**Hand-over after the visit to the home-care supplier**

They lend and sell equipment to stroke patients going home from the clinic, and want a soft robotic rehabilitation glove that opens and closes a weak hand by itself. They would take 20,000 sets a year. A family must be able to afford one, so it is a middle-priced product; they will trade refinement for price, but not safety.

First version: right hand, medium size. Index joints lie 39 and 30 mm apart, with 24 mm from the last one to the tip; knuckles are about 23 mm apart. Wrists go up to 175 mm round. A relative puts it on, so the palm side must open.

What it must do:
- Bend the knuckles to 60° and the middle joints to 70°, and bring both back to straight, each stroke within 4 s.
- Give at least 0.1 N m at every joint with the hand half closed.
- Close on the 58 mm massage ball packed with each set, and hold a 0.3 kg cup.
- Weigh no more than 200 g on the hand and 800 g in all. Whatever isn't worn may stand on the table within 150 x 150 x 75 mm, unplugged, and must reach the hand from 0.8 m away.
- Run 1.4 hours on a charge, for four 20-minute sessions a day, and last two years. It charges from a USB Type-C supply, 5 V and 2 A, and takes the 3.5 mm plug of their sensing glove for the healthy hand.

Safety: the patient must be able to stop it with the other hand, and it must let go within 2 s even if the electronics have failed. If any air or liquid connection is used, it must not mate with an infusion line (ISO 80369-1).

Our side: we mould plastics and sew soft goods. Our cloth shaping manages one bend per piece, not a whole curled finger, and final assembly is by hand with simple tools.

## Design

**Fourteen joints and no room for motors**

Four fingers with three joints each and a thumb with two make fourteen joints to drive, in both directions, with 200 g on the hand. Motors at the joints are out. A rigid linkage on the back of the hand needs its pivots in line with the wearer's joints, and a relative won't set that up. Tendons from a box are light, but they need one run for closing and another for opening, and they pull along the skin.

I choose air. A bellows lies on the back of each joint, held at both ends. Pressure lengthens it; the cloth under it keeps its length, so the joint bends. Vacuum shortens it and straightens the joint. One actuator does both strokes and needs no pivot in line with the joint.

One long bellows per finger would have fewer joints to seal, but it would bow away between its ends. One for each joint, with a rigid anchor between, keeps the push where the finger bends.

With knuckles 23 mm apart, I make the ribs 18 mm across, which leaves 4 to 5 mm between chains. Roots are 12.6 mm and the wall is at most 0.5 mm, so the effective diameter is (18 + 12.6)/2 − 0.5 = 14.8 mm, or 172 mm². At 80 kPa that pushes with 13.8 N. The chain's axis runs about 20 mm above the wearer's joint, so the ideal torque is 13.8 × 0.020 = 0.28 N m. A blocked bellows arches and passes on less; I estimate 0.20 N m.

The long bellows is 34 mm along its axis and is moulded to a 42° curve, the resting hand's. From there to straight it shortens by 20 mm × 0.73 rad = 15 mm, and to 80° it lengthens by 13 mm. Moulded straight, it would have to stretch the whole 28 mm against its own spring. At the wearer's joints, 20 mm under the axis, each half bellows spans 9.7 mm; with a 20 mm anchor between them the bending points lie 39 mm apart, as the index needs. Four sizes of bellows cover all five digits.

The material has to flex some 440,000 times: four sessions a day for two years, at 8 s a cycle. Plain polypropylene blow moulds well, but it is about thirty times stiffer than what I need, and 14 N would hardly move it. I take a PP-EPDM vulcanisate of 87 Shore A, 40 MPa. At 280,000 bellows a year, extrusion blow moulding suits it, with round folds of 0.3 mm inside radius.

**Holding them to cloth**

Each bellows ends in an eye 10 mm above the anchor's underside, which leaves the ribs 0.7 mm clear of the cloth, and less at the ball of the thumb. A taller eye would add leverage, but would also rock its stitching more. The relief pressure of 90 kPa gives 15.5 N, and 15.5 × 9.5 mm bends the anchor's base with 147 N mm. In 1 mm strip, 7.5 mm wide with a 2.5 mm hole, that is 177 MPa. ABS would break at that section; stainless 304, which yields from about 205 MPa, carries it once. But the hole's edge raises the stress, and pressure loads it some 440,000 times: its fatigue must be worked out before release, and the strip thickened if it falls short. Nineteen anchors a set justify a progressive die.

An ABS pad lies over each strip and is sewn through the cloth on both sides of it, so the steel needs no stitch holes.

Glue holds poorly on a polypropylene-based rubber, so the necks are mechanical. A moulded ABS nipple slides through the eyes, and the 7.6 mm neck is stretched by 8% onto its 8.2 mm seat. A 9 mm barb stands behind the neck's shoulder. Barb and neck together measure about 10 mm and the eye 9.6 mm, so a pull should lock them; whether the neck still holds and seals after two years of creep is to be tested. A key on each neck sits in a notch of the eye and sets the plane of the curve. At the ends of a chain, the inlet's flange and the tip cap's cheeks hand the vacuum's pull to the steel.

Since one cloth piece takes only one bend, each finger has a panel per joint: cover, sleeve and pocket. They lap by 18 mm under the anchors between them, whose stitches go through both layers. The fingers are open on the palm side up to the middle joint, and the pocket is slit at the end joint's crease, so only the cloth at the sides has to give when a finger straightens.

The wrap is 2 mm neoprene with a loop face, open along the palm. The bellows push the first anchors' eyes back while the cloth pulls their feet forward, which would lift the wrap off the knuckles. A strap across the palm and up through the thumb's web draws it tight under the first anchors; a wrist strap and a cuff tab hold the rear. All cloth but the cuff's binding tape is cut on steel-rule dies.

**One pressure for the whole hand**

A valve for each finger would allow single-finger exercises, but it takes five hoses and at least five valves. I put all bellows on one line. The hand then closes as a whole, and each finger stops when it meets the object. A welded ABS manifold on the back of the hand feeds five 6 x 4 mm tubes. One hose, about 1 m long, runs to the table unit, and the glove has no wires.

With the hand closed the bellows hold about 87 mL and the hose 13 mL. At 80 kPa that is 100 × 1.8 = 180 mL of free air, 2.2 s for a 5 L/min diaphragm pump before it slows against pressure. Two three-port valves reverse it: with both coils fed the pump fills the glove, with neither it empties it.

Cutting the power isn't enough for a safe stop, because the pump's check valves would trap a vacuum. A third valve is open to the room unless it is fed. A latching stop button breaks the supply to pump and valves directly, with no controller in between. A relief valve limits the line to +90 and −75 kPa.

The unit is two ABS shells closed by four screws from below. The pump lies in a rubber sleeve and on a foam pad, the two reversing valves lie in cradles under a steel plate, and the two-cell pack sits under a padded steel retainer. The plugs for pack, pump, valves and stop button have different numbers of poles, so they can't be swapped. The board hangs under the top, and leads and sensor tube let the top lie open before the base for service.

On the glove, the anchors are sewn on while the pockets lie open and the eyes are empty. Then the inlets go in, the manifold is sewn on and the pockets are closed. Last, links and tip caps slide in, each bellows is squeezed short and pushed home between two nipples, and the tubes go on. A steel ring waits round each barb; the tube is pushed in under it, and the ring is crimped with pliers.

**Against the brief**

- Bend of 60° and 70°: to be tested. The bellows' own spring takes a growing share; I estimate 0.11 N m left at 60°, 0.05 N m at 70°, and from those two a stall at about 78°.
- Return to straight: to be tested. Pull falls to about 4.5 N there, or 0.09 N m. A hand in strong spasm won't open. That stays open: I must ask the supplier whether such patients will get the glove, and if so the bellows need more pull.
- 0.1 N m half closed: estimated 0.20 N m about the wearer's joint, to be tested. Where the taut cloth takes the bellows' thrust instead of the finger, the lever is only 9.4 mm. The cloth is meant to keep its length, so I must reckon with that: ribs of 16 mm and roots of 10.6 mm, with an effective diameter of 12.8 mm, would leave 0.083 N m and miss. That is why the ribs are 18 mm and the roots 12.6 mm, which gives 0.083 × (14.8/12.8)² = 0.11 N m. It loads steel and stitching by about a third more than the narrower ribs would and leaves only 0.7 mm or less to the cloth, so the anchors' hold, the rubbing and the torque itself must be tested.
- 4 s a stroke: to be tested; closing takes about 2.2 s at free flow. What the pump loses against pressure, and against vacuum on opening, must be worked out from its curve.
- Ball and 0.3 kg cup: to be tested. At the fingertips, 0.20 N m over the middle finger's 98 mm gives 2.0 N a finger. Four fingers against the palm, at a friction of 0.4, hold 6.5 N against the cup's 2.9 N. Where the cloth takes the thrust, 0.11 N m still holds 3.6 N; the narrower ribs' 0.083 N m would hold 2.7 N, and the cup would slip.
- Mass: 680 g for the set without the ball, of which about 175 g is on the hand. Met on the budget; to be weighed.
- Table unit: 135 x 126 x 67.5 mm over air socket, feet and stop button. Met.
- Reach 0.8 m: met, with about 1 m.
- Fit and putting on: joint distances as asked, and the wrap opens along the palm. Met for the palm, but the fingertips must still be drawn into their pockets. A relative has to try that on a clenched hand, and the pockets must open too if it fails.
- Wrist 175 mm: met; the tab still laps by 36 mm at 195 mm.
- 1.4 hours: 7.4 V × 2.6 Ah = 19 Wh, at 10 W 1.9 hours. Met on paper with a new pack; its ageing over two years is to be tested. It must still give 14 Wh, or 73%, after some 730 daily charges, or be a larger one.
- USB Type-C and 3.5 mm plugs: both pass the shell, through openings of 13 x 7.2 mm and 7 mm, into sockets on the board's edge; charging and the sensing glove's signal are to be tested.
- Stop with the other hand: met, by an 18 mm button on top of the table unit, as long as that stands within the other hand's reach.
- Release in 2 s: about 1.3 s estimated, to be tested.
- Infusion lines: met at the coupling, which latches and has a 5.8 mm bore, too wide for a luer's 4 mm tip; its 5.6 mm spigot is too thick for a luer's mouth. The standard's own test is still to be made. A 4 mm tube pulled off its barb might still fit over a luer's tip, so both ends of the hose and of the five branch tubes are locked on their barbs by crimped rings, twelve a set. The tubes' grip is to be tested with them.
- Two years: to be tested. Blowing may thin the wall to a little under 0.2 mm in places, and that is where I expect the first cracks. If they come too early, the parison must be thicker there.
- Price: not costed; that must be done before release, against what the supplier says a family can pay.

The tightest margin is the long bellows' stability. With ribs of 16 mm I would expect it to squirm sideways from about 83 kPa, just above the working pressure and below the relief setting. A stiffer wall would cure that and cost bend. The controller holds 80 kPa and the relief valve acts only if the controller fails, but a bellows that then kicks sideways takes a weak finger with it. The 18 mm ribs help here too: with folds as deep and a wall as thick, the spring grows with the mean diameter, which lifts the limit to 83 × 15.3/13.3 = 95 kPa. That is an estimate only 6% above the relief setting, and a wall thinned by blowing would lower it, so the long bellows must be shown to stay in line at the most the relief valve lets through, and its wall stiffened if it doesn't; what that costs in bend and in pull at straight is to be tested.

I won't release the model below until the long bellows has stayed in line.

design.py (build123d, millimetres) builds the pieces and their assembly, and ends with product, the parts list, where each made piece names the folder of its shop programs. Its other words: bodies: what moves as one, the first standing still; joins: how the copies of a body hold; joints: a tree, each at 0 in the pose drawn; after: joints that move first; holds_by: the pair that keeps a setting, or hand, or load; loose: taken away before the rest moves; cables: drawn only; order: each copy with the way it comes from, and how far; show: about six seconds of the product at work; stands: false if it is held, hung or bolted down; mounted: what a wall, door or bench holds; slings: cloth or cord fast to two bodies; yearly: how many are made in a year; spec: the ratings, loads, sizes and flows of such a product; drives: what moves each axis; tools: tool points with their payload. Part 1 of 3:

FILE: design.py
"""Pneumatic hand rehabilitation glove, right hand, closed on a massage ball, with its pump unit."""
import math
from collections import Counter
from functools import cache

from build123d import *


NECK_BORE, NECK_L, STUB_L = 7.6, 5.5, 4  # a bellows' necks; the stub is the last one of a chain
NECK_LEAD = 31  # the trimming cutter's cone leaves a lead-in in each neck
# Bellows: length along the arc, bend, ribs, wall, length of the far neck.
# these are blown to the curve of the resting hand
LONG, SHORT, TIP = (34, 42, 10, 0.5, NECK_L), (30, 28, 9, 0.5, NECK_L), (29, 52, 8, 0.45, STUB_L)
LITTLE = (25, 42, 8, 0.45, NECK_L)
BELLOWS_GRADE = "TPE: PP-EPDM vulcanisate (TPV) for blow moulding, 87 Shore A, modulus 40 MPa"
RIB_D, ROOT_D, FOLD_R = 18, 12.6, 0.3  # crests and roots are round, with this radius inside the fold
KEY_W, KEY_REACH, KEY_PLAY = 2.6, 5.5, 0.15  # a key on each neck lies in a notch of the eye, and sets the plane of the curve

# Anchors: stainless strip with an eye round each neck, pegged under a pad that is sewn through the cloth
LONG_ANCHOR, SHORT_ANCHOR = 20, 15
EYE_HEIGHT, EYE_D, EYE_HOLE = 10, 12.4, 9.6
STRIP_T, STRIP_W, STRIP_R = 1, 7.5, 1
GLUE_GAP = 0.2  # round a strip, in its pad's groove
PEG_D, PEG_HOLE = 2.3, 2.5
PAD_W, PAD_T, PAD_R, PAD_END, PAD_SINK = 14, 2.2, 2, 1.9, 0.3
TACK_PITCH, TACK_HOLES, TACK_HOLE, TACK_ROWS = 2.8, 3, 1, 10.8  # two rows of stitches hold each pad; they are sewn while the eyes are empty
LINK_D, LINK_BORE, LINK_PLAY = 9.2, 5.4, 0.1
# Links, inlets and tip caps are rigid nipples that slide through the eyes. A neck is stretched onto a seat, where it seals, and a barb
# stands behind its shoulder. Barb and neck together are wider than the eye, so a pull locks them
SEAT_D, CATCH_D, CATCH_AT, CATCH_LAND, NOSE_D, NOSE_L = 8.2, 9, 1, 0.3, 7.2, 3
CAP_D, CAP_WALL = 9.6, 1.4
CHEEK_GAP, CHEEK_SPAN = 9.5, 12.2  # two cheeks of the cap reach past the neck and bear on the eye
FLANGE_D, FLANGE_T = 11, 2
TUBE_D, TUBE_BORE = 6, 4  # standard 6 x 4 polyurethane air tube
BARB_ROOT, BARB_D, BARB_TIP, BARB_L, BARB_BORE = 4.5, 4.9, 4, 5.5, 2.2
CRIMP_D, CRIMP_BORE, CRIMP_L = 7, 5.7, 2  # a ring round the tube, behind the barb's ridge; drawn as crimped
HINGE_DROP = 9.4  # a digit bends where its cloth keeps its length, just under the ribs

# Cloth. The hand's frame leans with the wrap's front hem, half the knuckle's bend.
WRAP_T, STALL_T, STRAP_T = 2, 1.5, 1.5
LEAN = LONG[1] / 2
HAND = Pos(0, 0, 120) * Rot(0, -LEAN, 0)
HEM = -21
CUFF, WRAP_SEAM = 84, -23  # the cuff and the wrap's seams
BINDING_W, BINDING_T, BINDING_GAP = 7, 0.8, 1  # round the cuff
FINGER_ROUTE = (LONG, LONG_ANCHOR, LONG, SHORT_ANCHOR, TIP)
MIDDLE_ROUTE = (LONG, LONG_ANCHOR, LONG, LONG_ANCHOR, TIP)
LITTLE_ROUTE = (LITTLE, LONG_ANCHOR, LITTLE, SHORT_ANCHOR, TIP)
THUMB_ROUTE = (SHORT, SHORT_ANCHOR, TIP)
# Each digit in the hand's frame: the middle of its first bellows, its first anchor, and what follows
DIGITS = {
    "index": (Pos(-28, -35, 17.5), SHORT_ANCHOR, FINGER_ROUTE),
    "middle": (Pos(-38, -12, 27), SHORT_ANCHOR, MIDDLE_ROUTE),
    "ring": (Pos(-30, 11, 17), SHORT_ANCHOR, FINGER_ROUTE),  # its knuckle lies behind the middle finger's, as on a hand
    "little": (Pos(-24, 33, 8), SHORT_ANCHOR, LITTLE_ROUTE),
    "thumb": (Pos(-17, -82, -39) * Rot(0, 6, 0) * Rot(0, 0, 11) * Rot(78, 0, 0), SHORT_ANCHOR, THUMB_ROUTE),
}
FINGERS = ("index", "middle", "ring", "little")
LANE = 6  # half the flat width under a pad
# The hand, across the hem's direction. A row: x; the shoulders' radius; the heel of the hand under the little
# finger (y, z, radius); the hollow of the palm (its share of the way from the heel, depth, radius); the ball of
# the thumb (y, z, radius); and, behind the anchors, the back's arch (left y, left z, right y, right z, crown)
HAND_ROWS = [
    (-70, 7, (31, -41, 11), (0.5, 1, 40), (-35, -39.5, 11.5)),
    (-66, 7, (31, -39, 11), (0.5, 1, 40), (-35, -39, 11.5)),
    (-53, 7, (31, -32, 12), (0.5, 2, 35), (-35, -37, 12)),
    (-45, 7, (31, -27, 12), (0.5, 6, 30), (-36, -38, 13)),
    (-37, 7, (31, -23, 13), (0.5, 14, 24), (-40, -41, 16)),
    (-29, 7, (30, -20, 13), (0.5, 24, 20), (-47, -48, 21)),
    (-21, 7, (30, -19, 13), (0.5, 29, 18), (-51, -52, 23)),
    (-10, 7, (29, -23, 14), (0.5, 25, 20), (-49, -51, 23)),
    (2, 8, (27, -30, 15), (0.5, 18, 23), (-43.7, -49.5, 22)),
    (14, 10, (25, -38, 17), (0.5, 12, 27), (-37, -53, 21), (-37, -6, 34, -16, 6)),
    (26, 12, (21, -48, 18), (0.5, 6, 32), (-29, -57, 20), (-33, -17, 30, -24, 6)),
    (38, 14, (19.5, -58, 18), (0.5, 2, 40), (-22, -62, 18), (-28, -27, 26, -32, 5)),
    (48, 15, (17.5, -67, 18), (0.5, 0.5, 60), (-18, -68, 17.5), (-22, -35, 23, -38, 4)),
    (58, 16, (16.5, -76, 17.5), (0.5, 0.3, 60), (-15, -76, 17.5), (-19, -44, 20.5, -46, 3)),
    (68, 16, (16, -83.5, 17.5), (0.5, 0.3, 60), (-14, -83.5, 17.5), (-17, -53, 19, -54, 2.5)),
    (78, 16, (16, -90.5, 17.5), (0.5, 0.3, 60), (-14, -90.5, 17.5), (-17, -60, 19, -60, 2.5)),
    (88, 16, (16, -97.5, 17.5), (0.5, 0.3, 60), (-14, -97.5, 17.5), (-17, -67, 19, -67, 2.5)),
]
# Stalls. A row: distance along the chain from the first bellows' start, width, depth; at the thumb, how far its edges hang
FINGER_ROWS = [(24, 22.4, 21), (34, 22.4, 21), (44, 22.4, 21), (54, 22.4, 21), (65, 22.4, 21), (77, 22.4, 20.5), (88, 22, 20), (95, 22, 20),
               (103, 21.5, 19.5), (113, 21, 19), (122, 21, 18.5), (132, 20.5, 18), (141, 20, 17)]
STALL_ROWS = {
    "index": FINGER_ROWS,
    "middle": [(s + (LONG_ANCHOR - SHORT_ANCHOR) * (s > 100), width, depth) for s, width, depth in FINGER_ROWS],
    "ring": FINGER_ROWS,
    "little": [(17, 20, 19), (25, 20, 19), (35, 20, 19), (45, 20, 19), (53, 20, 19), (62, 20, 18.5), (70, 19.5, 18), (77, 19.5, 18),
               (85, 19, 17.5), (95, 19, 17), (104, 19, 16.5), (114, 19, 16), (122, 18.5, 15.5)],
    "thumb": [(4, 48, 31, -3), (17, 47, 29, -3), (30, 46, 25, -4), (38, 44, 21, -5), (45, 39, 18, -6), (59, 30, 17.5, -5), (74, 23, 17, -3), (82, 21, 16, -2)],
}
TIP_DOME, DOME_RINGS = 11, (25, 45, 62, 78)
CLOTH_DROP = EYE_HEIGHT - PAD_SINK
# A digit's back is a panel for each joint. Two panels lap by twice this length under the anchor between them, whose
# stitches go through both
LAP, TUCK_RAMP, TUCK_STEP = 9, 7.5, 2.5
COVER_EDGES = {"index": -9, "middle": -15, "ring": -15, "little": -19}
SLEEVE_SIDE = 0.69  # the share of a finger's depth that its sleeve covers at the middle joint; up to there the palm side is open
FINGER_MOUTH, THUMB_MOUTH = -12, 25  # the slant of a pocket's mouth
# A pocket's palm side is slit across the end joint's crease, from this share of its depth on, and gapes as the digit straightens
SLIT_W, FINGER_SLIT, THUMB_SLIT = 0.15, 0.65, 0.9
THUMB_OPEN = -56  # inside this, the thumb cover's palm side is open
BALL_PLACE = Pos(-22, -23, 62)
CUP = [(HAND.inverse() * BALL_PLACE, 32), (Pos(-32, -9, -65), 30)]  # the palm is cupped round what the hand holds, with an eased rim


def step(item):
    """From the start of an anchor (its length) or a bellows (its sizes) to its end."""
    if not isinstance(item, tuple):
        return Pos(-item, 0, 0)
    return arc(item, item[0])


def arc_radius(bellows):
    return bellows[0] / math.radians(bellows[1])


def arc(bellows, s):
    """The place s along a bellows. A chain runs toward -x and curls toward -z."""
    radius = arc_radius(bellows)
    return Pos(0, 0, -radius) * Rot(0, -math.degrees(s / radius), 0) * Pos(0, 0, radius)


def station(route, s):
    """The place s along a chain from its first bellows' start, seen from that bellows' middle."""
    place = arc(route[0], -route[0][0] / 2)
    for item in route:
        length = item[0] if isinstance(item, tuple) else item
        if s <= length:
            return place * (arc(item, s) if isinstance(item, tuple) and s > 0 else Pos(-s, 0, 0))
        place, s = place * step(item), s - length
    return place * Pos(-s, 0, 0)


def chain(digit):
    """Each anchor and bellows of a digit with the place where it starts, and the chain's end."""
    middle, first, route = DIGITS[digit]
    place, links = HAND * middle * station(route, -first), []
    for item in (first, *route):
        links.append((item, place))
        place = place * step(item)
    return links, place


def slab(x0=-300, x1=300, y0=-300, y1=300, z0=-300, z1=300):
    """The room between seams."""
    return Solid.make_box(x1 - x0, y1 - y0, z1 - z0, Plane((x0, y0, z0)))


def crest(finger, x):
    """Height of the cloth on the back of a finger, in the hand's frame."""
    middle, lean = DIGITS[finger][0].position, math.radians(LEAN)
    radius = arc_radius(DIGITS[finger][2][0])
    cloth, off = radius - EYE_HEIGHT + PAD_SINK, abs(x - middle.X)
    rise = math.sqrt(cloth**2 - off**2) if off < cloth * math.sin(lean) else cloth / math.cos(lean) - off * math.tan(lean)
    return middle.Z - radius + rise


def hand_section(row, inset):
    """The hand's outline in one row: the back, and five rounds joined by their tangents; the palm's is hollow."""
    x, shoulder, heel, (share, depth, hollow), thenar, *arch = row
    lanes = [(f, DIGITS[f][0].position.Y + k * LANE) for f in FINGERS for k in (-1, -0.5, 0, 0.5, 1)]
    shares = [(y - lanes[0][1]) / (lanes[-1][1] - lanes[0][1]) for _, y in lanes]
    if arch:
        y0, z0, y1, z1, crown = arch[0]
        back = [Vector(x, y0 + u * (y1 - y0), z0 + u * (z1 - z0) + 4 * crown * u * (1 - u)) for u in shares]
        tilts = [math.atan2(z1 - z0 + way * 4 * crown, y1 - y0) for way in (1, -1)]
    else:
        back, tilts = [Vector(x, y, crest(f, x)) for f, y in lanes], [0, 0]
    out = lambda angle: Vector(0, -math.sin(angle), math.cos(angle))
    tangent = lambda a, ra, b, rb: math.atan2((b - a).Z, (b - a).Y) + math.asin((rb - ra) / (b - a).length)
    heel, thenar = (Vector(x, *heel[:2]), heel[2]), (Vector(x, *thenar[:2]), thenar[2])
    palm = out(tangent(*heel, *thenar))
    middle = (heel[0] + palm * heel[1]) * (1 - share) + (thenar[0] + palm * thenar[1]) * share
    rounds = [(back[-1] - out(tilts[1]) * shoulder, shoulder), heel, (middle + palm * (hollow - depth), -hollow), thenar,
              (back[0] - out(tilts[0]) * shoulder, shoulder)]
    angles = [tilts[1]]
    for a, b in zip(rounds, rounds[1:]):
        way = math.copysign(1, a[1])
        angles.append(angles[-1] - way * (way * (angles[-1] - tangent(*a, *b)) % math.tau))
    angles.append(tilts[0] - math.tau)
    arcs = [[centre + out(a + (b - a) * k / 2) * (radius - inset) for k in range(3)] for (centre, radius), a, b in zip(rounds, angles, angles[1:])]
    ways = [Vector(0, math.cos(t), math.sin(t)) * (back[-1] - back[0]).length for t in tilts]
    edges = [Edge.make_spline(back, ways, parameters=shares, scale=False)]
    if inset:
        steps = [k / 48 for k in range(49)]
        inner = [edges[0] @ u + (edges[0] % u).cross(Vector(inset, 0, 0)) for u in steps]
        edges = [Edge.make_spline(inner, ways, parameters=steps, scale=False)]
    for here, following in zip(arcs, [*arcs[1:], None]):
        edges.append(Edge.make_three_point_arc(*here))
        if following:
            edges.append(Edge.make_line(here[-1], following[0]))
    return Wire(edges)


@cache
def hand(inset=0):
    """The gloved hand from the knuckles to the wrist; inset, its last."""
    slant = lambda x: 1 if x <= HEM else 1.15 if 10 < x < 50 else 1.06  # sloping cloth is thicker across a row
    return Solid.make_loft([hand_section(row, inset * slant(row[0])) for row in HAND_ROWS])


@cache
def cupped_hand(inset=0):
    """From a little before the hem to the wrist."""
    return (hand(inset) & slab(HEM - 3 - inset)) - [place * Solid.make_sphere(radius + inset) for place, radius in CUP]


def hand_cloth(room, form, thickness):
    with BuildPart() as cloth:
        add(form())
        add(room, mode=Mode.INTERSECT)
        add(form(thickness), mode=Mode.SUBTRACT)
    return cloth.part


def oval(place, width, depth, hang, drop, full):
    """A stall's outline under a place of the chain: fuller on the back than on the palm side."""
    points = []
    for k in range(16):
        c, s = math.cos(k * math.tau / 16), math.sin(k * math.tau / 16)
        power = full if s > 0 else 2.2
        reach = (abs(c) ** power + abs(s) ** power) ** (-1 / power)
        points.append((place * Pos(0, c * reach * width / 2 + hang * (c * reach) ** 2, s * reach * depth / 2 - drop)).position)
    up, across = Plane(place).z_dir * depth * math.pi / 16, Plane(place).y_dir * width * math.pi / 16
    points, ways = points + points[:1], [up, -across, -up, across, up]
    return Wire([Edge.make_spline(points[4 * k:4 * k + 5], [way / pace for way in ways[k:k + 2]], parameters=[n * pace for n in range(5)], scale=False)
                 for k, pace in enumerate((1, 2, 1, 2))])


def middle_of(digit, k):
    """How far along a digit's chain the middle of its route's item k lies."""
    lengths = [item[0] if isinstance(item, tuple) else item for item in DIGITS[digit][2]]
    return sum(lengths[:k]) + lengths[k] / 2


def laps(digit):
    return [middle_of(digit, k) for k in range(1, len(DIGITS[digit][2]), 2)]


def on_back(digit, s):
    """The place on the cloth under a digit's chain."""
    return station(DIGITS[digit][2], s) * Pos(0, 0, -CLOTH_DROP)


def stall_ring(digit, inset, share, s, width, depth, hang=0):
    """An outline of a stall: its place, width, depth, hang and drop."""
    flare = 1.2 if digit == "thumb" else 1
    return station(DIGITS[digit][2], s), (width - 2 * inset * flare) * share, (depth - 2 * inset) * share, hang * share, CLOTH_DROP + depth / 2


def stall_rings(digit, inset=0):
    end, *tip = STALL_ROWS[digit][-1]
    dome = [(math.cos(a), end + (TIP_DOME - inset) * math.sin(a), *tip) for a in map(math.radians, DOME_RINGS)]
    return [stall_ring(digit, inset, *row) for row in [(1, *row) for row in STALL_ROWS[digit]] + dome]


def stall_loft(digit, rings):
    return Solid.make_loft([oval(*ring, 2.3 if digit == "thumb" else 2.8) for ring in rings])


@cache
def stall(digit, inset=0):
    """A gloved digit with its round tip; inset, its last."""
    return stall_loft(digit, stall_rings(digit, inset))


def stall_row(digit, s):
    """A stall's sizes between two of its rows."""
    rows = STALL_ROWS[digit]
    before, after = next(pair for pair in zip(rows, rows[1:]) if s <= pair[1][0])
    return [a + (b - a) * (s - before[0]) / (after[0] - before[0]) for a, b in zip(before, after)]


@cache
def tucked_stall(digit, inset=0):
    """A stall up to its last lap. At each lap it eases in by one cloth, to pass under the next panel."""
    first, rings = STALL_ROWS[digit][0][0], []
    for k in range(round((laps(digit)[-1] + 2 * LAP - first) / TUCK_STEP) + 1):
        s = first + k * TUCK_STEP
        clear = min([laps(digit)[-1] - s, *[s - lap for lap in laps(digit)[:-1]]]) - LAP - TUCK_STEP / 2
        ease = min(max(clear / TUCK_RAMP, 0), 1)
        rings.append(stall_ring(digit, inset + STALL_T * math.cos(ease * math.pi / 2) ** 2, 1, *stall_row(digit, s)))
    return stall_loft(digit, rings)


def mouth_place(digit):
    return on_back(digit, laps(digit)[-1] - LAP) * Rot(0, THUMB_MOUTH if digit == "thumb" else FINGER_MOUTH, 0)


def stall_cloth(place, room, outside, *openings):
    """The part of a stall's cloth that lies in that room, seen from that place."""
    with BuildPart() as cloth:
        add(place.inverse() * outside)
        add(room, mode=Mode.INTERSECT)
        for opening in openings:
            add(place.inverse() * opening, mode=Mode.SUBTRACT)
    return cloth.part


def sleeve_place(finger):
    return on_back(finger, middle_of(finger, 2))


def sleeve(finger):
    """A strip over the middle joint; its ends are tucked under the cover and the pocket."""
    place, (first, second) = sleeve_place(finger), laps(finger)
    front, rear = ((place.inverse() * on_back(finger, s)).position.X for s in (second + LAP, first - LAP))
    return stall_cloth(place, slab(front, rear, z0=-SLEEVE_SIDE * STALL_ROWS[finger][0][2]), tucked_stall(finger), tucked_stall(finger, STALL_T))


def end_joint(digit):
    return middle_of(digit, len(DIGITS[digit][2]) - 1)


def crease_place(digit):
    return on_back(digit, end_joint(digit))


def side_line(digit, side, rise=0):
    """Points along one side of a stall, that far above its widest."""
    return [(place * Pos(0, side * width / 2 + hang, rise - drop)).position for place, width, _, hang, drop in stall_rings(digit)]


def pocket(digit):
    """A strip, folded over the fingertip. It lies open until its anchors are on, and is then sewn along both sides."""
    depth = stall_row(digit, end_joint(digit))[2]
    slit = crease_place(digit) * slab(-SLIT_W / 2, SLIT_W / 2, z0=-depth - 1, z1=-depth * (THUMB_SLIT if digit == "thumb" else FINGER_SLIT))
    return stall_cloth(mouth_place(digit), slab(x1=0), stall(digit), stall(digit, STALL_T), slit)


def lap_end(digit):
    """Where a cover ends, in the hand's frame."""
    return (DIGITS[digit][0] * on_back(digit, laps(digit)[0] + LAP)).position.X


def knuckle_cover(finger):
    k, lanes = FINGERS.index(finger), [DIGITS[f][0].position.Y for f in FINGERS]
    sides = [-100, *((a + b) / 2 for a, b in zip(lanes, lanes[1:])), 100]
    return hand_cloth(slab(lap_end(finger), HEM, sides[k], sides[k + 1], COVER_EDGES[finger]), hand, STALL_T)


def make_inner_wrap():
    return hand_cloth(slab(HEM, CUFF, y1=WRAP_SEAM), cupped_hand, WRAP_T)


def make_outer_wrap():
    return hand_cloth(slab(HEM, CUFF, y0=WRAP_SEAM), cupped_hand, WRAP_T)


def wrist(inset):
    return Solid.make_loft([hand_section(row, inset) for row in HAND_ROWS[-6:]])


def make_cuff_binding():
    """Tape round the cuff's edge; like the wrap, it opens on the palm side."""
    with BuildPart() as piece:
        add(wrist(-BINDING_T))
        add(slab(CUFF - BINDING_W, CUFF + BINDING_T), mode=Mode.INTERSECT)
        add(slab(y0=WRAP_SEAM - BINDING_GAP / 2, y1=WRAP_SEAM + BINDING_GAP / 2, z1=HAND_ROWS[-2][2][1]), mode=Mode.SUBTRACT)
        add(wrist(0.1) & slab(x1=CUFF), mode=Mode.SUBTRACT)
        add(wrist(WRAP_T), mode=Mode.SUBTRACT)
    return piece.part


def make_index_cover():
    return knuckle_cover("index")


def make_middle_cover():
    return knuckle_cover("middle")


def make_ring_cover():
    return knuckle_cover("ring")


def make_little_cover():
    return knuckle_cover("little")


def make_finger_sleeve():
    return sleeve("index")


def make_finger_pocket():
    return pocket("index")


def make_middle_sleeve():
    return sleeve("middle")


def make_middle_pocket():
    return pocket("middle")


def make_little_sleeve():
    return sleeve("little")


def make_little_pocket():
    return pocket("little")


def make_thumb_cover():
    room = slab(lap_end("thumb"), HEM, y1=THUMB_OPEN)
    return stall_cloth(DIGITS["thumb"][0].inverse(), room, tucked_stall("thumb"), tucked_stall("thumb", STALL_T))


def make_thumb_pocket():
    return pocket("thumb")


def bellows_form(bellows, inside=False, past=0):
    """A bellows' outside about its middle, or the air inside it; past lengthens the necks."""
    length, _, ribs, wall, far_neck = bellows
    inset, pitch = wall * inside, (length + 2 * FOLD_R) / ribs
    top, bottom, neck = RIB_D / 2 - FOLD_R - wall, ROOT_D / 2 + FOLD_R, NECK_BORE / 2 + wall - inset
    flank = math.atan2(top - bottom, pitch / 2) + math.asin((2 * FOLD_R + wall) / math.hypot(top - bottom, pitch / 2))
    fold = lambda centre, radius: Edge.make_three_point_arc(*[(abs(radius) * math.sin(a), centre + radius * math.cos(a)) for a in (flank, 0, -flank)])
    crest_fold, root_fold = fold(top, FOLD_R + wall - inset), fold(bottom, -FOLD_R - inset)

    def end(way, reach):
        mouth = [(reach - wall * math.tan(math.radians(NECK_LEAD)), neck), (reach, neck + wall), (reach + 1, neck + wall)] if inside else [(reach, neck)]
        outline = [(-inset, bottom), (-inset, neck), *mouth, (mouth[-1][0], 0)]
        return Wire.make_polygon([(way * x, r) for x, r in outline[::-way]], close=False)

    # Ends, crests and roots are turned about the curved axis, each at its own place; straight flanks join them
    turns = [(0, end(1, NECK_L + past)), *[(k * pitch / 2 - FOLD_R, crest_fold if k % 2 else root_fold) for k in range(1, 2 * ribs)],
             (length, end(-1, far_neck + past))]
    rim = lambda s, at: station((bellows,), s) * Edge.make_circle(at.Y, Plane.YZ.offset(at.X))
    faces = [station((bellows,), s) * Face.revolve(edge, 360, Axis.X) for s, outline in turns for edge in outline.edges()]
    faces += [Face.make_surface_from_curves(rim(s0, a @ 1), rim(s1, b @ 0)) for (s0, a), (s1, b) in zip(turns, turns[1:])]
    key = slab(-2 * wall, STRIP_T - KEY_PLAY - inset, inset - KEY_W / 2, KEY_W / 2 - inset, inset - KEY_REACH, 1 - NECK_BORE / 2)
    return Solid(Shell(faces)).fix() + [station((bellows,), 0) * key, station((bellows,), length) * Rot(0, 0, 180) * key]


def bellows_piece(bellows):
    with BuildPart() as piece:
        add(bellows_form(bellows, past=0.5))
        add(bellows_form(bellows, inside=True), mode=Mode.SUBTRACT)
    return piece.part


def make_long_bellows():
    return bellows_piece(LONG)


def make_short_bellows():
    return bellows_piece(SHORT)


def make_little_bellows():
    return bellows_piece(LITTLE)


def make_tip_bellows():
    return bellows_piece(TIP)


def anchor(length, tip=False):
    """A strip bent up to an eye at each end; at a fingertip, one eye, and the strip ends under its pad."""
    with BuildPart() as piece:
        with BuildSketch(Plane.XZ):
            with Locations((-length / 2 - tip * length / 2, -EYE_HEIGHT / 2 + 2)):
                RectangleRounded(length * (1 + tip), EYE_HEIGHT + 4, STRIP_R + STRIP_T)
                RectangleRounded(length * (1 + tip) - 2 * STRIP_T, EYE_HEIGHT + 4 - 2 * STRIP_T, STRIP_R, mode=Mode.SUBTRACT)
        extrude(amount=STRIP_W / 2, both=True)
        add(slab(x0=-length, z1=0), mode=Mode.INTERSECT)
        for x in (-STRIP_T,) if tip else (-STRIP_T, -length):
            with BuildSketch(Plane.YZ.offset(x)):
                Circle(EYE_D / 2)
            extrude(amount=STRIP_T)
        Cylinder(EYE_HOLE / 2, 3 * length, rotation=(0, 90, 0), mode=Mode.SUBTRACT)
        if tip:
            fillet(piece.edges().filter_by(Axis.Z).group_by(Axis.X)[0], PAD_R)
        add(slab(y0=-KEY_W / 2 - KEY_PLAY, y1=KEY_W / 2 + KEY_PLAY, z0=-KEY_REACH - KEY_PLAY, z1=0), mode=Mode.SUBTRACT)
        with Locations((-(SHORT_ANCHOR if tip else length) / 2, 0, -EYE_HEIGHT)):
            Cylinder(PEG_HOLE / 2, 3 * STRIP_T, mode=Mode.SUBTRACT)
    return piece.part


def make_long_anchor():
    return anchor(LONG_ANCHOR)


def make_short_anchor():
    return anchor(SHORT_ANCHOR)


TIP_ANCHOR = SHORT_ANCHOR - PAD_END


def make_tip_anchor():
    return anchor(TIP_ANCHOR, tip=True)


def pad_groove(length):
    return slab(-length / 2, length / 2, -STRIP_W / 2 - GLUE_GAP, STRIP_W / 2 + GLUE_GAP, -1, STRIP_T)


def pad(length):
    """Lies over an anchor's strip, holds it by a peg, and is sewn to the cloth on both sides of it."""
    with BuildPart() as piece:
        with BuildSketch():
            RectangleRounded(length - 2 * PAD_END, PAD_W, PAD_R)
        extrude(amount=PAD_T, taper=3)
        fillet(piece.edges().group_by(Axis.Z)[-1], 0.6)
        add(pad_groove(length), mode=Mode.SUBTRACT)
        add(post(PEG_D, STRIP_T, PAD_SINK))
        with GridLocations(TACK_PITCH, TACK_ROWS, TACK_HOLES, 2):
            Cylinder(TACK_HOLE / 2, 3 * PAD_T, mode=Mode.SUBTRACT)
    return piece.part


def tack(rows, height, cloth, holes=TACK_HOLES):
    """Two rows of lock stitches, through the holes of a piece of that height and the cloth under it."""
    length = (holes - 1) * TACK_PITCH + THREAD_D
    with BuildPart() as piece:
        for y in (-rows / 2, rows / 2):
            with BuildSketch(Plane.XZ.offset(y)):
                with Locations((0, (height - cloth) / 2)):
                    Rectangle(length, height + cloth + 2 * THREAD_D)
                    with GridLocations(TACK_PITCH, 1, holes - 1, 1):
                        Rectangle(TACK_PITCH - THREAD_D, height + cloth, mode=Mode.SUBTRACT)
            extrude(amount=THREAD_D / 2, both=True)
        with Locations((TACK_PITCH / 2, 0, -cloth - THREAD_D / 2)):
            Box(THREAD_D, rows, THREAD_D)
    return piece.part


def make_pad_stitch():
    return tack(TACK_ROWS, PAD_T, STALL_T)


def make_lap_stitch():
    return tack(TACK_ROWS, PAD_T, 2 * STALL_T)


def make_long_pad():
    return pad(LONG_ANCHOR)


def make_short_pad():
    return pad(SHORT_ANCHOR)


def straight_tube(length, d, bore):
    with BuildPart() as piece:
        with BuildSketch(Plane.YZ):
            Circle(d / 2)
            Circle(bore / 2, mode=Mode.SUBTRACT)
        extrude(amount=length / 2, both=True)
    return piece.part


def turned(outline):
    """A round piece from its (radius, z) outline."""
    with BuildPart() as piece:
        with BuildSketch(Plane.XZ):
            Polygon(*outline, align=None)
        revolve(axis=Axis.Z)
    return piece.part


def post(d, z0, z1, draft=0.6):
    """A drafted round of diameter d at its free end z1."""
    root = d / 2 + abs(z1 - z0) * math.tan(math.radians(draft))
    return turned([(0, z0), (root, z0), (d / 2, z1), (0, z1)])


def barb(z):
    """Outline of a spigot for the 6 x 4 tube, from its root at z."""
    return [(BARB_ROOT / 2, z), (BARB_ROOT / 2, z + 2.3), (BARB_D / 2, z + 2.6), (BARB_TIP / 2, z + BARB_L)]


def nipple(eye, neck=NECK_L):
    """Outline of a nipple for a bellows, from its nose to its band. It points toward -z, out of an eye whose face is at that z."""
    draft = 0.05
    outline = [(LINK_BORE / 2, -NOSE_L), (NOSE_D / 2, draft - NOSE_L), (CATCH_D / 2, -CATCH_AT - CATCH_LAND), (CATCH_D / 2, -CATCH_AT - draft),
               (SEAT_D / 2, -CATCH_AT), (SEAT_D / 2, neck + LINK_PLAY), (LINK_D / 2, neck + LINK_PLAY + draft)]
    return [(r, eye + z) for r, z in outline]


def link(anchor_length):
    """A nipple at each end; its bore narrows toward the middle, where two core pins meet."""
    half = nipple(-anchor_length / 2)
    return turned([*half, *[(r, -z) for r, z in half[::-1]], (LINK_BORE / 2 - 0.15, 0)])


def make_long_link():
    return link(LONG_ANCHOR)


def make_short_link():
    return link(SHORT_ANCHOR)


def make_inlet():
    """A nipple through both eyes of a chain's first anchor, a flange that bears on the rear eye, and a barb for the branch tube."""
    return turned([*nipple(-SHORT_ANCHOR), (LINK_D / 2, 0), (FLANGE_D / 2, 0.04), (FLANGE_D / 2, FLANGE_T - 0.6), (FLANGE_D / 2 - 0.5, FLANGE_T - 0.06),
                   *barb(FLANGE_T), (BARB_BORE / 2, FLANGE_T + BARB_L), (BARB_BORE / 2 + 0.08, 1), (LINK_BORE / 2 - 0.2, -0.5)])


CAP_FLOOR = STUB_L - STRIP_T + LINK_PLAY


def make_tip_cap():
    """A closed nipple in the last neck of a chain; its cheeks hand the pull of the vacuum to the last eye."""
    with BuildPart() as piece:
        with BuildSketch():
            Ellipse(CHEEK_SPAN / 2, CAP_D / 2)
        extrude(amount=CAP_FLOOR + CAP_WALL)
        fillet(piece.edges().sort_by(Axis.Z)[-1], 0.8)
        Box(CHEEK_GAP, 2 * CAP_D, 2 * CAP_FLOOR, mode=Mode.SUBTRACT)
        add(turned([*nipple(-STRIP_T, STUB_L)[:-1], (LINK_BORE / 2 - 0.1, CAP_FLOOR)]))
    return piece.part


# Straps: the tab's length, width and slant, and the band's legs. A leg: a flat run; the skew, radius and angle
# of the curl after it; and the band's two edges where that curl ends.
# The web strap is sewn under the little finger, crosses the palm, and is hooked to the back of the hand through the thumb's web
WEB_STRAP = (31, 27, 0, [(0, 0, 24, 22, -13.8, 9.7), (4.5, 0, 6, 134, -14.5, 2), (12, -62, 19, -61, -19.5, -2.5), (29, 53, 60, 31, -15, 2.5),
                         (8, -38, 0, 0, -8, 7)])  # its way across the palm
WEB_PLACE = Pos(-15, -58, 99.5) * Rot(0, 0, 2) * Rot(57, 0, 0) * Rot(0, 0, 4)
WRIST_STRAP = (34, 24, -52, [(0, 0, 11.5, 75, -22.3, 8.3), (3, -8, 9, 46, -45.5, -8.5), (38, 38, 0, 0, -59.5, -41)])
WRIST_PLACE = Pos(32.3, -56.8, 60) * Rot(0, 0, 33) * Rot(105, 0, 0) * Rot(0, 0, 99)
# The wrap is sewn up the back and opens along the palm. This hook tape is sewn to the thumb's side of the cuff,
# laps the other side by 65 mm, and ends in a free tip to pull on. The cuff is 166 mm inside, and closes on wrists up to 195 mm
CUFF_TAB = (18, 20, 0, [(0, 0, 15, 90, -10, 10), (37, 0, 14, 84, -10, 10), (3, 0, 0, 0, -10, 10)])
CUFF_PLACE = HAND * Pos(68, 34, -82.5) * Rot(0, 37, 0) * Rot(-90, 0, 0) * Rot(0, 0, -90)
HOOK_L, HOOK_W, HOOK_R, HOOK_T, HOOK_AT = 24, 18, 2, 1.5, 18
STITCH_L, STITCH_W, STITCH_PITCH, THREAD_D = 22, 16, 2.7, 0.5
ZIGZAG_W, HEM_STITCH_FROM = 3, 0.18


def tab_corners(strap):
    half = strap[1] / 2 / math.cos(math.radians(strap[2]))
    return [Vector(0, -half), Vector(0, half)]


def strap_legs(strap):
    """Each leg's curl (length, angle, radius), the place where that starts in the flat pattern and as worn,
    and, seen from there, the leg's two first and two last corners."""
    flat, worn, corners = Location(), Pos(0, 0, STRAP_T / 2), tab_corners(strap)
    for run, skew, radius, angle, *edges in strap[3]:
        flat, worn = (place * Pos(-run, 0, 0) * Rot(0, 0, skew) for place in (flat, worn))
        curl = ((radius + STRAP_T / 2) * math.radians(abs(angle)), angle, radius)
        last = [Vector(-curl[0], y) for y in edges]
        yield curl, flat, worn, [(flat.inverse() * Pos(corner)).position for corner in corners], last
        corners = [(flat * Pos(corner)).position for corner in last]
        if angle:
            flat, worn = flat * Pos(-curl[0], 0, 0), worn * step(curl)


def band_edges(first, last, x):
    return [a.Y + (b.Y - a.Y) * (x - a.X) / (b.X - a.X) for a, b in zip(first, last)]


def hook_place(strap):
    return Rot(0, 0, strap[2]) * Pos(strap[0] - HOOK_AT, 0, 0)


def strap_piece(strap):
    tab, width, slant, _ = strap
    tip = [(Rot(0, 0, slant) * Pos(x, y)).position for x, y in ((tab - width / 2, -width / 2), (tab, 0), (tab - width / 2, width / 2))]
    with BuildPart() as piece:
        with BuildSketch():
            with BuildLine():
                ThreePointArc(*tip)
                Polyline(tip[2], *tab_corners(strap)[::-1], tip[0])
            make_face()
        extrude(amount=STRAP_T, dir=(0, 0, 1))
        for curl, _, worn, first, last in strap_legs(strap):
            if first[0].X > 0:
                run = Face(Wire.make_polygon([*first[::-1], *[(0, y) for y in band_edges(first, last, 0)]]))
                add(worn * Pos(0, 0, -STRAP_T / 2) * Solid.extrude(run, (0, 0, STRAP_T)))
            if curl[1]:
                spots = [(s, *band_edges(first, last, -s)) for s in (curl[0] * k / 8 for k in range(9))]
                loft([Face.make_rect(high - low, STRAP_T, Plane(worn * arc(curl, s) * Pos(0, (low + high) / 2, 0) * Plane.YZ.location)) for s, low, high in spots])
    return piece.part


def make_cuff_tab():
    return strap_piece(CUFF_TAB)


def make_web_strap():
    return strap_piece(WEB_STRAP)


def make_wrist_strap():
    return strap_piece(WRIST_STRAP)


def make_hook_patch():
    with BuildPart() as piece:
        with BuildSketch():
            RectangleRounded(HOOK_L, HOOK_W, HOOK_R)
        extrude(amount=HOOK_T)
    return piece.part


def make_box_stitch():
    """Lock stitch round a hook patch: the under thread, and a loop over the strap at each stitch."""
    low, high = -0.3, STRAP_T + 0.3
    with BuildPart() as piece:
        for turn, length, off in ((0, STITCH_L, STITCH_W), (90, STITCH_W, STITCH_L), (180, STITCH_L, STITCH_W), (270, STITCH_W, STITCH_L)):
            count = round(length / STITCH_PITCH)
            with BuildSketch(Plane(Rot(0, 0, turn) * Pos(0, off / 2, 0) * Plane.XZ.location)):
                with Locations((0, low)):
                    Rectangle(length + THREAD_D, THREAD_D)
                with Locations((0, (low + high) / 2)), GridLocations(length / count, 1, count, 1):
                    Rectangle(length / count - 0.8, high - low)
                    Rectangle(length / count - 0.8 - 2 * THREAD_D, high - low - 2 * THREAD_D, mode=Mode.SUBTRACT)
            extrude(amount=THREAD_D / 2, both=True)
    return piece.part


def zigzag(seam, start, end, across, sunk=0):
    """A thread that crosses a seam to and fro, between those shares of its length. across: the way to one side or the other, at a share;
    sunk: how far it reaches through the cloth."""
    count, threads = round(seam.length * (end - start) / STITCH_PITCH * 2), []
    for n in range(count + 1):
        share = start + (end - start) * n / count
        toward, along = across(share, n % 2), seam % share
        inward = along.cross(across(share, 1)).normalized()
        threads.append(Wire.make_rect(THREAD_D + sunk, 2 * THREAD_D, Plane(seam @ share + toward * ZIGZAG_W / 2 + inward * sunk / 2, inward, along)))
    sides = [Face.make_surface_from_curves(*pair) for a, b in zip(threads, threads[1:]) for pair in zip(a.edges(), b.edges())]
    return Solid(Shell([Face(threads[0]), *sides, Face(threads[-1])])).fix()


def make_hem_stitch():
    """Zigzag over the butt seam between the wrap and the orange cloth, from the thumb's base across the back of the hand."""
    k = [row[0] for row in HAND_ROWS].index(HEM)
    behind, seam, ahead = (Wire([*edges[-3:], *edges[:2]]) for edges in (hand_section(row, 0).edges() for row in HAND_ROWS[k - 1:k + 2]))
    across = lambda share, side: ((behind, ahead)[side].distance_to_with_closest_points(seam @ share)[1] - seam @ share).normalized()
    with BuildPart() as piece:
        add(zigzag(seam, HEM_STITCH_FROM, 1, across))
    return piece.part


def overseam(digit, tip):
    """Closes a pocket: one run round the fingertip, and one on each side from the end joint to the mouth, where it catches the panel under it.
    It is sewn from outside, edge on edge, and opens flat."""
    frame = crease_place(digit).inverse()
    seam, above = (Edge.make_spline([(frame * Pos(at)).position for at in side_line(digit, -1, rise) + side_line(digit, 1, rise)[::-1]]) for rise in (0, 1))
    across = lambda share, side: (above.distance_to_with_closest_points(seam @ share)[1] - seam @ share).normalized() * (2 * side - 1)
    before = lambda place: [k / 500 for k in range(501) if Plane(frame * place).to_local_coords(seam @ (k / 500)).X < -THREAD_D]
    mouth, crease, gap = before(mouth_place(digit)), before(crease_place(digit)), THREAD_D / seam.length
    runs = [(crease[0], crease[-1])] if tip else [(mouth[0], crease[0] - gap), (crease[-1] + gap, mouth[-1])]
    with BuildPart() as piece:
        for run in runs:
            add(zigzag(seam, *run, across, STALL_T))
    return piece.part


def make_finger_side_stitch():
    return overseam("index", tip=False)


def make_middle_side_stitch():
    return overseam("middle", tip=False)


def make_little_side_stitch():
    return overseam("little", tip=False)


def make_thumb_side_stitch():
    return overseam("thumb", tip=False)


def make_finger_tip_stitch():
    return overseam("index", tip=True)


def make_little_tip_stitch():
    return overseam("little", tip=True)


def make_thumb_tip_stitch():
    return overseam("thumb", tip=True)


# Manifold: an arched bar, welded from a front cup and a rear lid. Its z runs toward the fingers.
BAR_H, BAR_DEPTH, BAR_R = 12, 10, 4
BAR_L, BAR_WALL = 77, 1.6
BAR_SEAT_R, BAR_TOP_R = 125, 400
BAR_PLACE = Pos(34.8, -1, 113.8) * Rot(0, 19, 0) * Rot(-6, 0, 0) * Plane((0, 0, 0), (0, -1, 0), (-1, 0, 0)).location
BAR_PORTS = {"index": 33, "middle": 11, "ring": -11, "little": -33}
REAR_PORTS = {"thumb": 30, "hose": -30}
LUGS, LUG_W, LUG_T, LUG_HOLES = (-20, 20), 12, 1.2, 4  # in front and behind, sewn to the wrap: they take the hose's pull
WELD_H, WELD_W = 0.35, 0.7  # the lid's energy director, drawn before the horn melts it
LID_PLACE = Pos(0, 0, -WELD_H)
LUG_ROWS = (-WELD_H - BAR_WALL - BARB_L / 2, BAR_DEPTH + BARB_L / 2)


def bar_outline(inset):
    with BuildSketch() as outline:
        Rectangle(BAR_L - 2 * inset, 4 * BAR_H)
        with Locations((0, BAR_H - BAR_TOP_R)):
            Circle(BAR_TOP_R - inset, mode=Mode.INTERSECT)
        with Locations((0, -BAR_SEAT_R)):
            Circle(BAR_SEAT_R + inset, mode=Mode.SUBTRACT)
        fillet(outline.vertices(), BAR_R - inset)
    return outline.sketch


def bar_form(inset, depth):
    """The bar's outside or inside, with one degree of draft."""
    with BuildPart() as form:
        loft([bar_outline(inset), Pos(0, 0, depth) * bar_outline(inset + depth * math.tan(math.radians(1)))], ruled=True)
    return form.part


def port_at(x):
    return Pos(x, BAR_H / 2 - x * x / 4 * (1 / BAR_SEAT_R + 1 / BAR_TOP_R), 0)


def add_barbs(places):
    with Locations(places):
        add(turned([(0, 0), *barb(0), (0, BARB_L)]))
        add(post(BARB_BORE, -2 * BAR_WALL, BARB_L), mode=Mode.SUBTRACT)


def lug_place(x):
    """On the bar's seat, with z away from the hand and x along the bar."""
    return Pos(0, -BAR_SEAT_R, 0) * Rot(0, 0, -math.degrees(x / BAR_SEAT_R)) * Pos(0, BAR_SEAT_R + 0.25, 0) * Rot(-90, 0, 0)


def add_lugs(z, root):
    """Two sewing lugs about that z, each with a row of holes; root: how far they run on into the bar."""
    for x in LUGS:
        place = Pos(0, 0, z) * lug_place(x)
        with BuildSketch(Plane(place * Pos(0, BARB_L / 2 + root, LUG_T / 2) * Plane.XZ.location)) as section:
            SlotOverall(LUG_W, LUG_T)
        extrude(section.sketch, BARB_L + root)
        with Locations([Pos((place * Pos(hole.position.X, 0, LUG_T / 2)).position) for hole in GridLocations(TACK_PITCH, 1, LUG_HOLES, 1).local_locations]):
            Cylinder(TACK_HOLE / 2 + 0.1, 2 * LUG_T, rotation=(90, 0, 0), mode=Mode.SUBTRACT)


def make_manifold_stitch():
    return tack(LUG_ROWS[1] - LUG_ROWS[0], LUG_T, STALL_T, LUG_HOLES)


def front_port(finger):
    return port_at(BAR_PORTS[finger]) * Pos(0, 0, BAR_DEPTH)


def rear_port(name):
    return port_at(REAR_PORTS[name]) * Pos(0, 0, -BAR_WALL) * Rot(180, 0, 0)


def make_manifold():
    with BuildPart() as piece:
        add(bar_form(0, BAR_DEPTH))
        fillet(piece.edges().group_by(Axis.Z)[-1], 1.5)
        add_lugs(LUG_ROWS[1], 2)
        add(bar_form(BAR_WALL, BAR_DEPTH - BAR_WALL), mode=Mode.SUBTRACT)
        add_barbs([front_port(finger) for finger in BAR_PORTS])
    return piece.part


def make_manifold_lid():
    # Its tongue locates it in the cup for ultrasonic welding
    with BuildPart() as piece:
        extrude(bar_outline(0), -BAR_WALL)
        extrude(bar_outline(BAR_WALL + 0.2) - bar_outline(BAR_WALL + 1.4), 1.5)
        flanks = [Solid.make_loft([bar_outline(BAR_WALL / 2 + side * half).face().outer_wire().moved(Pos(0, 0, z))
                                   for half, z in ((WELD_W / 2, 0), (0.05, WELD_H))], ruled=True) for side in (-1, 1)]
        add(flanks[0] - flanks[1])
        add_barbs([rear_port(name) for name in REAR_PORTS])
        add_lugs(LUG_ROWS[0] + WELD_H, 0)
    return piece.part


def hose(start, end, through=(), d=TUBE_D, bore=TUBE_BORE, grip=BARB_L):
    """A tube from one barb to another; each place is a barb's root, with z along it."""
    a, b = Plane(start), Plane(end)
    with BuildPart() as piece:
        for plane in (a, b, a.offset(grip)):
            with BuildSketch(plane):
                Circle(d / 2)
                Circle(bore / 2, mode=Mode.SUBTRACT)
            if plane in (a, b):
                extrude(amount=grip)
        with BuildLine():
            Spline(a.offset(grip).origin, *through, b.offset(grip).origin, tangents=(a.z_dir, -b.z_dir), tangent_scalars=(1, 1))
        sweep()
    return piece.part


def inlet_place(digit):
    return chain(digit)[0][0][1] * Rot(0, 90, 0)


def branch(finger):
    return hose(BAR_PLACE * front_port(finger), inlet_place(finger) * Pos(0, 0, FLANGE_T))


def make_index_tube():
    return branch("index")


def make_middle_tube():
    return branch("middle")


def make_ring_tube():
    return branch("ring")


def make_little_tube():
    return branch("little")


THUMB_LOOP = [(73, -19, 104), (90, -28, 91), (90, -48, 82), (77, -61, 81)]


def make_thumb_tube():
    return hose(BAR_PLACE * LID_PLACE * rear_port("thumb"), inlet_place("thumb") * Pos(0, 0, FLANGE_T), THUMB_LOOP)


BALL_D, BALL_WALL, KNOB_D, KNOB_H, KNOB_PITCH = 53, 2, 4.8, 2.5, 8.5


def make_ball():
    """A hollow massage ball with rings of knobs."""
    rings = round(math.pi * BALL_D / 2 / KNOB_PITCH / 0.9)
    places = []
    for k in range(rings + 1):
        count = max(1, round(math.pi * BALL_D * math.sin(math.pi * k / rings) / KNOB_PITCH))
        places += [Rot(0, 0, 360 * (n + 0.5 * (k % 2)) / count + 7) * Rot(0, 180 * k / rings, 0) * Pos(0, 0, BALL_D / 2) for n in range(count)]
    with BuildPart() as piece:
        Sphere(BALL_D / 2)
        with Locations(places):
            add(turned([(0, -0.6), (KNOB_D / 2 + 0.2, -0.6), (KNOB_D / 2 - 0.8, KNOB_H - 0.6), (KNOB_D / 2 - 1.5, KNOB_H), (0, KNOB_H)]))
        Sphere(BALL_D / 2 - BALL_WALL, mode=Mode.SUBTRACT)
    return piece.part


def starts(kind):
    """Where each anchor or bellows of that size starts."""
    return [place for digit in DIGITS for item, place in chain(digit)[0] if item == kind]


def middles(bellows):
    return [place * arc(bellows, bellows[0] / 2) for place in starts(bellows)]


def pad_place(length, start):
    return start * Pos(-length / 2, 0, -EYE_HEIGHT)


def link_places(length):
    return [place * Pos(-length / 2, 0, 0) * Rot(0, 90, 0) for digit in DIGITS for item, place in chain(digit)[0][2::2] if item == length]


# Pump unit: it stands on the table beside the hand
UNIT_L, UNIT_W, UNIT_R, UNIT_WALL, UNIT_DRAFT = 135, 115, 26, 2.2, 1.5
BASE_H, TOP_H, ROOF_T, FOOT_H = 39, 15, 2.6, 3
UNIT = Pos(215, 75, FOOT_H)
TONGUE_T, TONGUE_H, PANEL_T, PANEL_RIM = 1, 1.5, 0.5, 4.5
SCREW_D, SCREW_L, PILOT_D, CLEAR_D, BOSS_D = 2.9, 9.5, 2.4, 3.2, 5.9
TOWERS = [(x, y) for x in (-44, 44) for y in (-47, 47)]
TOWER_D, TOWER_BORE, TOWER_SEAT = 9.2, 6.2, 2
FEET = [(x, y) for x in (-52, 52) for y in (-30, 30)]
VENTS, VENT_L, VENT_W = [(42 + 4 * k, -1) for k in range(5)], 14, 1.6
PUMP_AT, MOTOR_D, MOTOR_L = (-17, 20, 21), 27.7, 40  # where the motor meets the crank housing
PUMP_BLOCK, PUMP_PORT_X, PUMP_PORT_GAP = (54, 26, 32), 29.5, 16
SLEEVE_D, SLEEVE_BORE, SLEEVE_L = 33, 27, 26
SLEEVE_Y = PUMP_AT[1] - SLEEVE_L / 2  # the crank housing butts on the sleeve in front, and on a padded wall behind
EAR_SPAN, EAR_W, EAR_T, EAR_HOLE, EAR_SQUEEZE, WASHER_T = 43, 10.5, 3, 6.3, 0.4, 0.8
PUMP_FOAM, CLAMP_FOAM, END_FOAM, FOAM_R, CLAMP_GAP = (40, 20, 4), (12, 8, 3), (16, 26, 3), 2, 2  # each is squeezed by about a third
BUFFER_Y, BUFFER_H, RIB_T = PUMP_AT[1] + PUMP_BLOCK[1] + CLAMP_GAP, 32, 1.7
BLOCK_X = PUMP_AT[0] + (PUMP_BLOCK[0] - PUMP_BLOCK[2]) / 2
AIR_Z, LINE_X, CROSS_Y = PUMP_AT[2] - PUMP_PORT_GAP / 2, 32.5, -16.3
SMALL_D, SMALL_BORE, HUB = 5, 3, 3  # standard 5 x 3 silicone tube
SMALL_ROOT, SMALL_BARB = 3.2, 3.9  # the ridge stretches the tube by 30 %, and is pressed with 400 kPa
STUB_TUBE, LINE_TUBE = 2 * BARB_L + 1, 26
TEE_Y = CROSS_Y - STUB_TUBE - 2 * HUB
VALVE_HEAD, VALVE_COIL = 10, (13, 18, 15)
VALVE_OFF = HUB + STUB_TUBE + VALVE_HEAD / 2
CRADLES = (CROSS_Y - 6.2, CROSS_Y - 17.7)  # before and behind the plate's pads
DUMP_Y = CROSS_Y + LINE_TUBE + 2 * HUB
DUMP_EAR, DUMP_EAR_W, DUMP_EAR_T = (-11, VALVE_HEAD / 2 + VALVE_COIL[1] / 2), 8, 1
RELIEF_Y, RELIEF_D, RELIEF_L = DUMP_Y + HUB + STUB_TUBE, 10, 14
PLATE_Y, PLATE_W, PLATE_R, PLATE_T, PLATE_SCREWS = CROSS_Y - 9.5, 8, 1.5, 1, 17
PACK_X, PACK = -53.5, (18.8, 68, 37)
RETAINER_T, RETAINER_W, RETAINER_Z, RETAINER_SCREWS, RETAINER_L = 0.8, 8, 12, 82, 89
BOARD_Z, BOARD_T, BOARD_X, BOARD_Y = 41.6, 1.6, (-39, 39), (-54.5, 30)
BOARD_HOLES = [(x, y) for x in (-34, 34) for y in (-48, 24)]

BOARD_POST, POST_D = (1.5, -40.3), 2.6  # behind the sockets, against the push of their plugs
DISPLAY_Y, WINDOW = 12, (51.5, 20.2)
KEYS, KEY_D = [(14 * k, -9) for k in range(-2, 3)], 9
USB_X, JACK_X, JACK_Y, JACK_PEGS = -14, 8, BOARD_Y[0] + 7.8, (-4.8, 2.2)
USB_Z, JACK_Z = BOARD_Z + BOARD_T + 1.6, BOARD_Z + BOARD_T + 2.5
USB_OPENING, JACK_OPENING = (13, 7.2), 7  # passes a USB Type-C plug's 12.35 x 6.5 overmould, and a 3.5 mm plug
SOCKETS = {"pack": (-31, -36, 3), "pump": (-17, -36, 2), "valves": (2, -36, 6), "stop": (21, -36, 4)}  # no two have the same number of poles
STOP_AT, STOP_THREAD, STOP_PITCH, STOP_HOLE, STOP_L = (52, -24, BASE_H + TOP_H), 12, 0.75, 12.2, 15  # M12 x 0.75 panel switch
STOP_BEZEL, STOP_CAP, STOP_TRAVEL, STOP_NUT, STOP_TABS = (15, 2), (18, 6), 2.5, (14, 2), 6
SOCKET_H = 9.8  # JST XH, with its plug in
SENSOR_AT, SENSOR_BODY = (-25, -47), (7, 7, 3.5)
NOZZLE_D, NOZZLE_BORE = 3, 1  # the XGZP6859D's port
SENSOR_BORE = 2.5  # standard 5 x 2.5 silicone tube, which grips that port
PORT_THREAD, PORT_PITCH, PORT_HOLE, PORT_NECK, PORT_HEX, NUT_H = 6.35, 25.4 / 28, 6.7, 7.5, 11.1, 3.2  # 1/4-28 UNF
PORT_Z = AIR_Z - (PORT_NECK + BARB_L / 2) * math.tan(math.radians(UNIT_DRAFT))
PORT = Pos(LINE_X, -UNIT_W / 2 + (BASE_H - PORT_Z) * math.tan(math.radians(UNIT_DRAFT)), PORT_Z) * Rot(90 + UNIT_DRAFT, 0, 0)
# The hose coupling latches, and its wide bore mates with no luer of an infusion line (ISO 80369-1)
MOUTH_AT, BARREL_D, MOUTH_D, SPIGOT_D, SPIGOT_L = 12, 10, 5.8, 5.6, 7
SEAL_BORE, SEAL_CORD, SEAL_ROOT, SEAL_W, SEAL_AT = 4, 1, 4.2, 1.4, 4.5  # O-ring 4 x 1, squeezed by a fifth
LATCH_AT, LATCH_HOOK, LATCH_L, LATCH_T, LATCH_W = 6, 0.6, 1.8, 1.2, 4
PLUG_AT, PLUG_D, PLUG_L = MOUTH_AT + 0.1, 8, 11
SUCTION_WAY = [(24, -1, 34), (45, 7, 34), (52, 7, 20)]
SENSOR_WAY = [(29, -42, 35), (18, -50, 34), (9, -50, 21), (-2, -49, 9), (-14, -50, 7), (-26, -50, 20)]
# A metre of hose: it hangs from the manifold and lies coiled in front of the unit
COIL_R, COIL_Y, COIL_PITCH = 47.5, -48, 6.4
HOSE_WAY = [(59, 34, 99), (71, 43, 68), (83, 47, 40), (108, 42, 18), (132, 20, 6), (148, -14, 3.4),
            *[(Pos(UNIT.position.X + LINE_X - COIL_R, COIL_Y, 3.2 + COIL_PITCH * k / 8) * Rot(0, 0, 45 * k) * Pos(-COIL_R, 0, 0)).position for k in range(21)]]


def unit_outline(inset, z):
    with BuildSketch(Plane.XY.offset(z)) as outline:
        RectangleRounded(UNIT_L - 2 * inset, UNIT_W - 2 * inset, UNIT_R - inset)
    return outline.sketch


def tub(inset, height, edge):
    """The shells' form from their joint, upward or downward, with its far edge rounded."""
    with BuildPart() as form:
        extrude(unit_outline(inset, BASE_H), height, taper=UNIT_DRAFT)
        fillet(form.edges().group_by(Axis.Z)[-1 if height > 0 else 0], edge)
    return form.part


def pilot(mouth, floor):
    """The cored hole for a thread-forming screw."""
    return post(PILOT_D - 2 * abs(floor - mouth) * math.tan(math.radians(0.6)), mouth, floor)


def base_bosses():
    """x, y and height of the bosses for the pump sleeve, the valve plate, the pack retainer and the dump valve."""
    return {"sleeve": [(PUMP_AT[0] + k * EAR_SPAN / 2, SLEEVE_Y, PUMP_AT[2] + EAR_T / 2 - EAR_SQUEEZE) for k in (-1, 1)],
            "plate": [(LINE_X + k * PLATE_SCREWS / 2, PLATE_Y, AIR_Z + VALVE_COIL[2] / 2 + CLAMP_GAP) for k in (-1, 1)],
            "retainer": [(PACK_X, k * RETAINER_SCREWS / 2, RETAINER_Z) for k in (-1, 1)],
            "dump": [(LINE_X + VALVE_OFF + DUMP_EAR[0], DUMP_Y + DUMP_EAR[1], AIR_Z + VALVE_COIL[2] / 2 - DUMP_EAR_T)]}


def port_hole():
    return Pos(LINE_X, -UNIT_W / 2, PORT_Z) * Rot(90, 0, 0) * Cylinder(PORT_HOLE / 2, 4 * UNIT_WALL, mode=Mode.PRIVATE)


def rib(x, y, length, width, top):
    """Stands on the base's floor."""
    with BuildPart() as form:
        with BuildSketch(Plane((x, y, UNIT_WALL - 0.5))):
            Rectangle(length, width)
        extrude(amount=top - UNIT_WALL + 0.5, taper=0.7)
    return form.part


def make_unit_base():
    floor = UNIT_WALL - 0.5
    with BuildPart() as piece:
        add(tub(0, -BASE_H, 5))
        add(tub(UNIT_WALL, UNIT_WALL - BASE_H, 5 - UNIT_WALL), mode=Mode.SUBTRACT)
        extrude(unit_outline(UNIT_WALL - TONGUE_T, BASE_H) - unit_outline(UNIT_WALL, BASE_H), TONGUE_H)
        with Locations(TOWERS):
            add(post(TOWER_D, floor, BASE_H))
            add(post(TOWER_BORE, 0, BASE_H - TOWER_SEAT), mode=Mode.SUBTRACT)
            Cylinder(CLEAR_D / 2, 3 * BASE_H, mode=Mode.SUBTRACT)
        for x, y, z in sum(base_bosses().values(), []):
            with Locations((x, y)):
                add(post(BOSS_D, floor, z))
                add(pilot(z, UNIT_WALL), mode=Mode.SUBTRACT)
        # The sleeve's bosses pass through its ears, which lie on a rib: the washers seat on the bosses
        for x, y, _ in base_bosses()["sleeve"]:
            add(rib(x, y + BOSS_D / 2 + 0.7, RIB_T, 3.4, PUMP_AT[2] - EAR_T / 2))
            add(rib(x, y - BOSS_D / 2 - 0.7, RIB_T, 3.4, PUMP_AT[2] - EAR_T / 2))
        # The wall behind the pump leans on the shell by two fins
        add(rib(BLOCK_X, BUFFER_Y + RIB_T / 2 - 0.2, END_FOAM[0] + 2, RIB_T, BUFFER_H))
        for k in (-1, 1):
            add(rib(BLOCK_X + k * END_FOAM[0] / 3, (BUFFER_Y + UNIT_W / 2 - 1) / 2, RIB_T, UNIT_W / 2 - 2 - BUFFER_Y, BUFFER_H))
        # The relief valve lies in a saddle, with a stop behind it
        add(rib(LINE_X, RELIEF_Y + RELIEF_L / 2, RELIEF_D + 3, 1.4, AIR_Z - 1))
        with Locations((LINE_X, RELIEF_Y + RELIEF_L / 2, AIR_Z)):
            Cylinder(RELIEF_D / 2, 4, rotation=(90, 0, 0), mode=Mode.SUBTRACT)
        add(rib(LINE_X, RELIEF_Y + RELIEF_L + RIB_T / 2 + 0.1, RELIEF_D - 4, RIB_T, AIR_Z + 3))
        # Cradles for the three valves' coils, and for the pack, with a fence on its open side
        seat = AIR_Z - VALVE_COIL[2] / 2
        coils = [(LINE_X + k * VALVE_OFF, y) for k in (-1, 1) for y in CRADLES] + [(LINE_X + VALVE_OFF, DUMP_Y + DUMP_EAR[1] + k * 6) for k in (-1, 1)]
        for x, y in coils:
            add(rib(x, y, VALVE_COIL[0] + 4, 1.4, seat + 3))
            with Locations((x, y, seat + 5)):
                Box(VALVE_COIL[0] + 0.4, 4, 10, mode=Mode.SUBTRACT)
        for y in (-20, 20):
            add(rib(PACK_X + 1, y, PACK[0] + 1, 1.4, UNIT_WALL + 3))
            add(rib(PACK_X + PACK[0] / 2 + 2.2, y, 4, RIB_T, PACK[2] * 0.65))
            with Locations((PACK_X, y, UNIT_WALL + PACK[0] / 2)):
                Cylinder(PACK[0] / 2, 4, rotation=(90, 0, 0), mode=Mode.SUBTRACT)
        with BuildSketch():
            with Locations(VENTS):
                SlotOverall(VENT_L, VENT_W, rotation=90)
        extrude(amount=UNIT_WALL, mode=Mode.SUBTRACT)
        add(port_hole(), mode=Mode.SUBTRACT)
    return piece.part
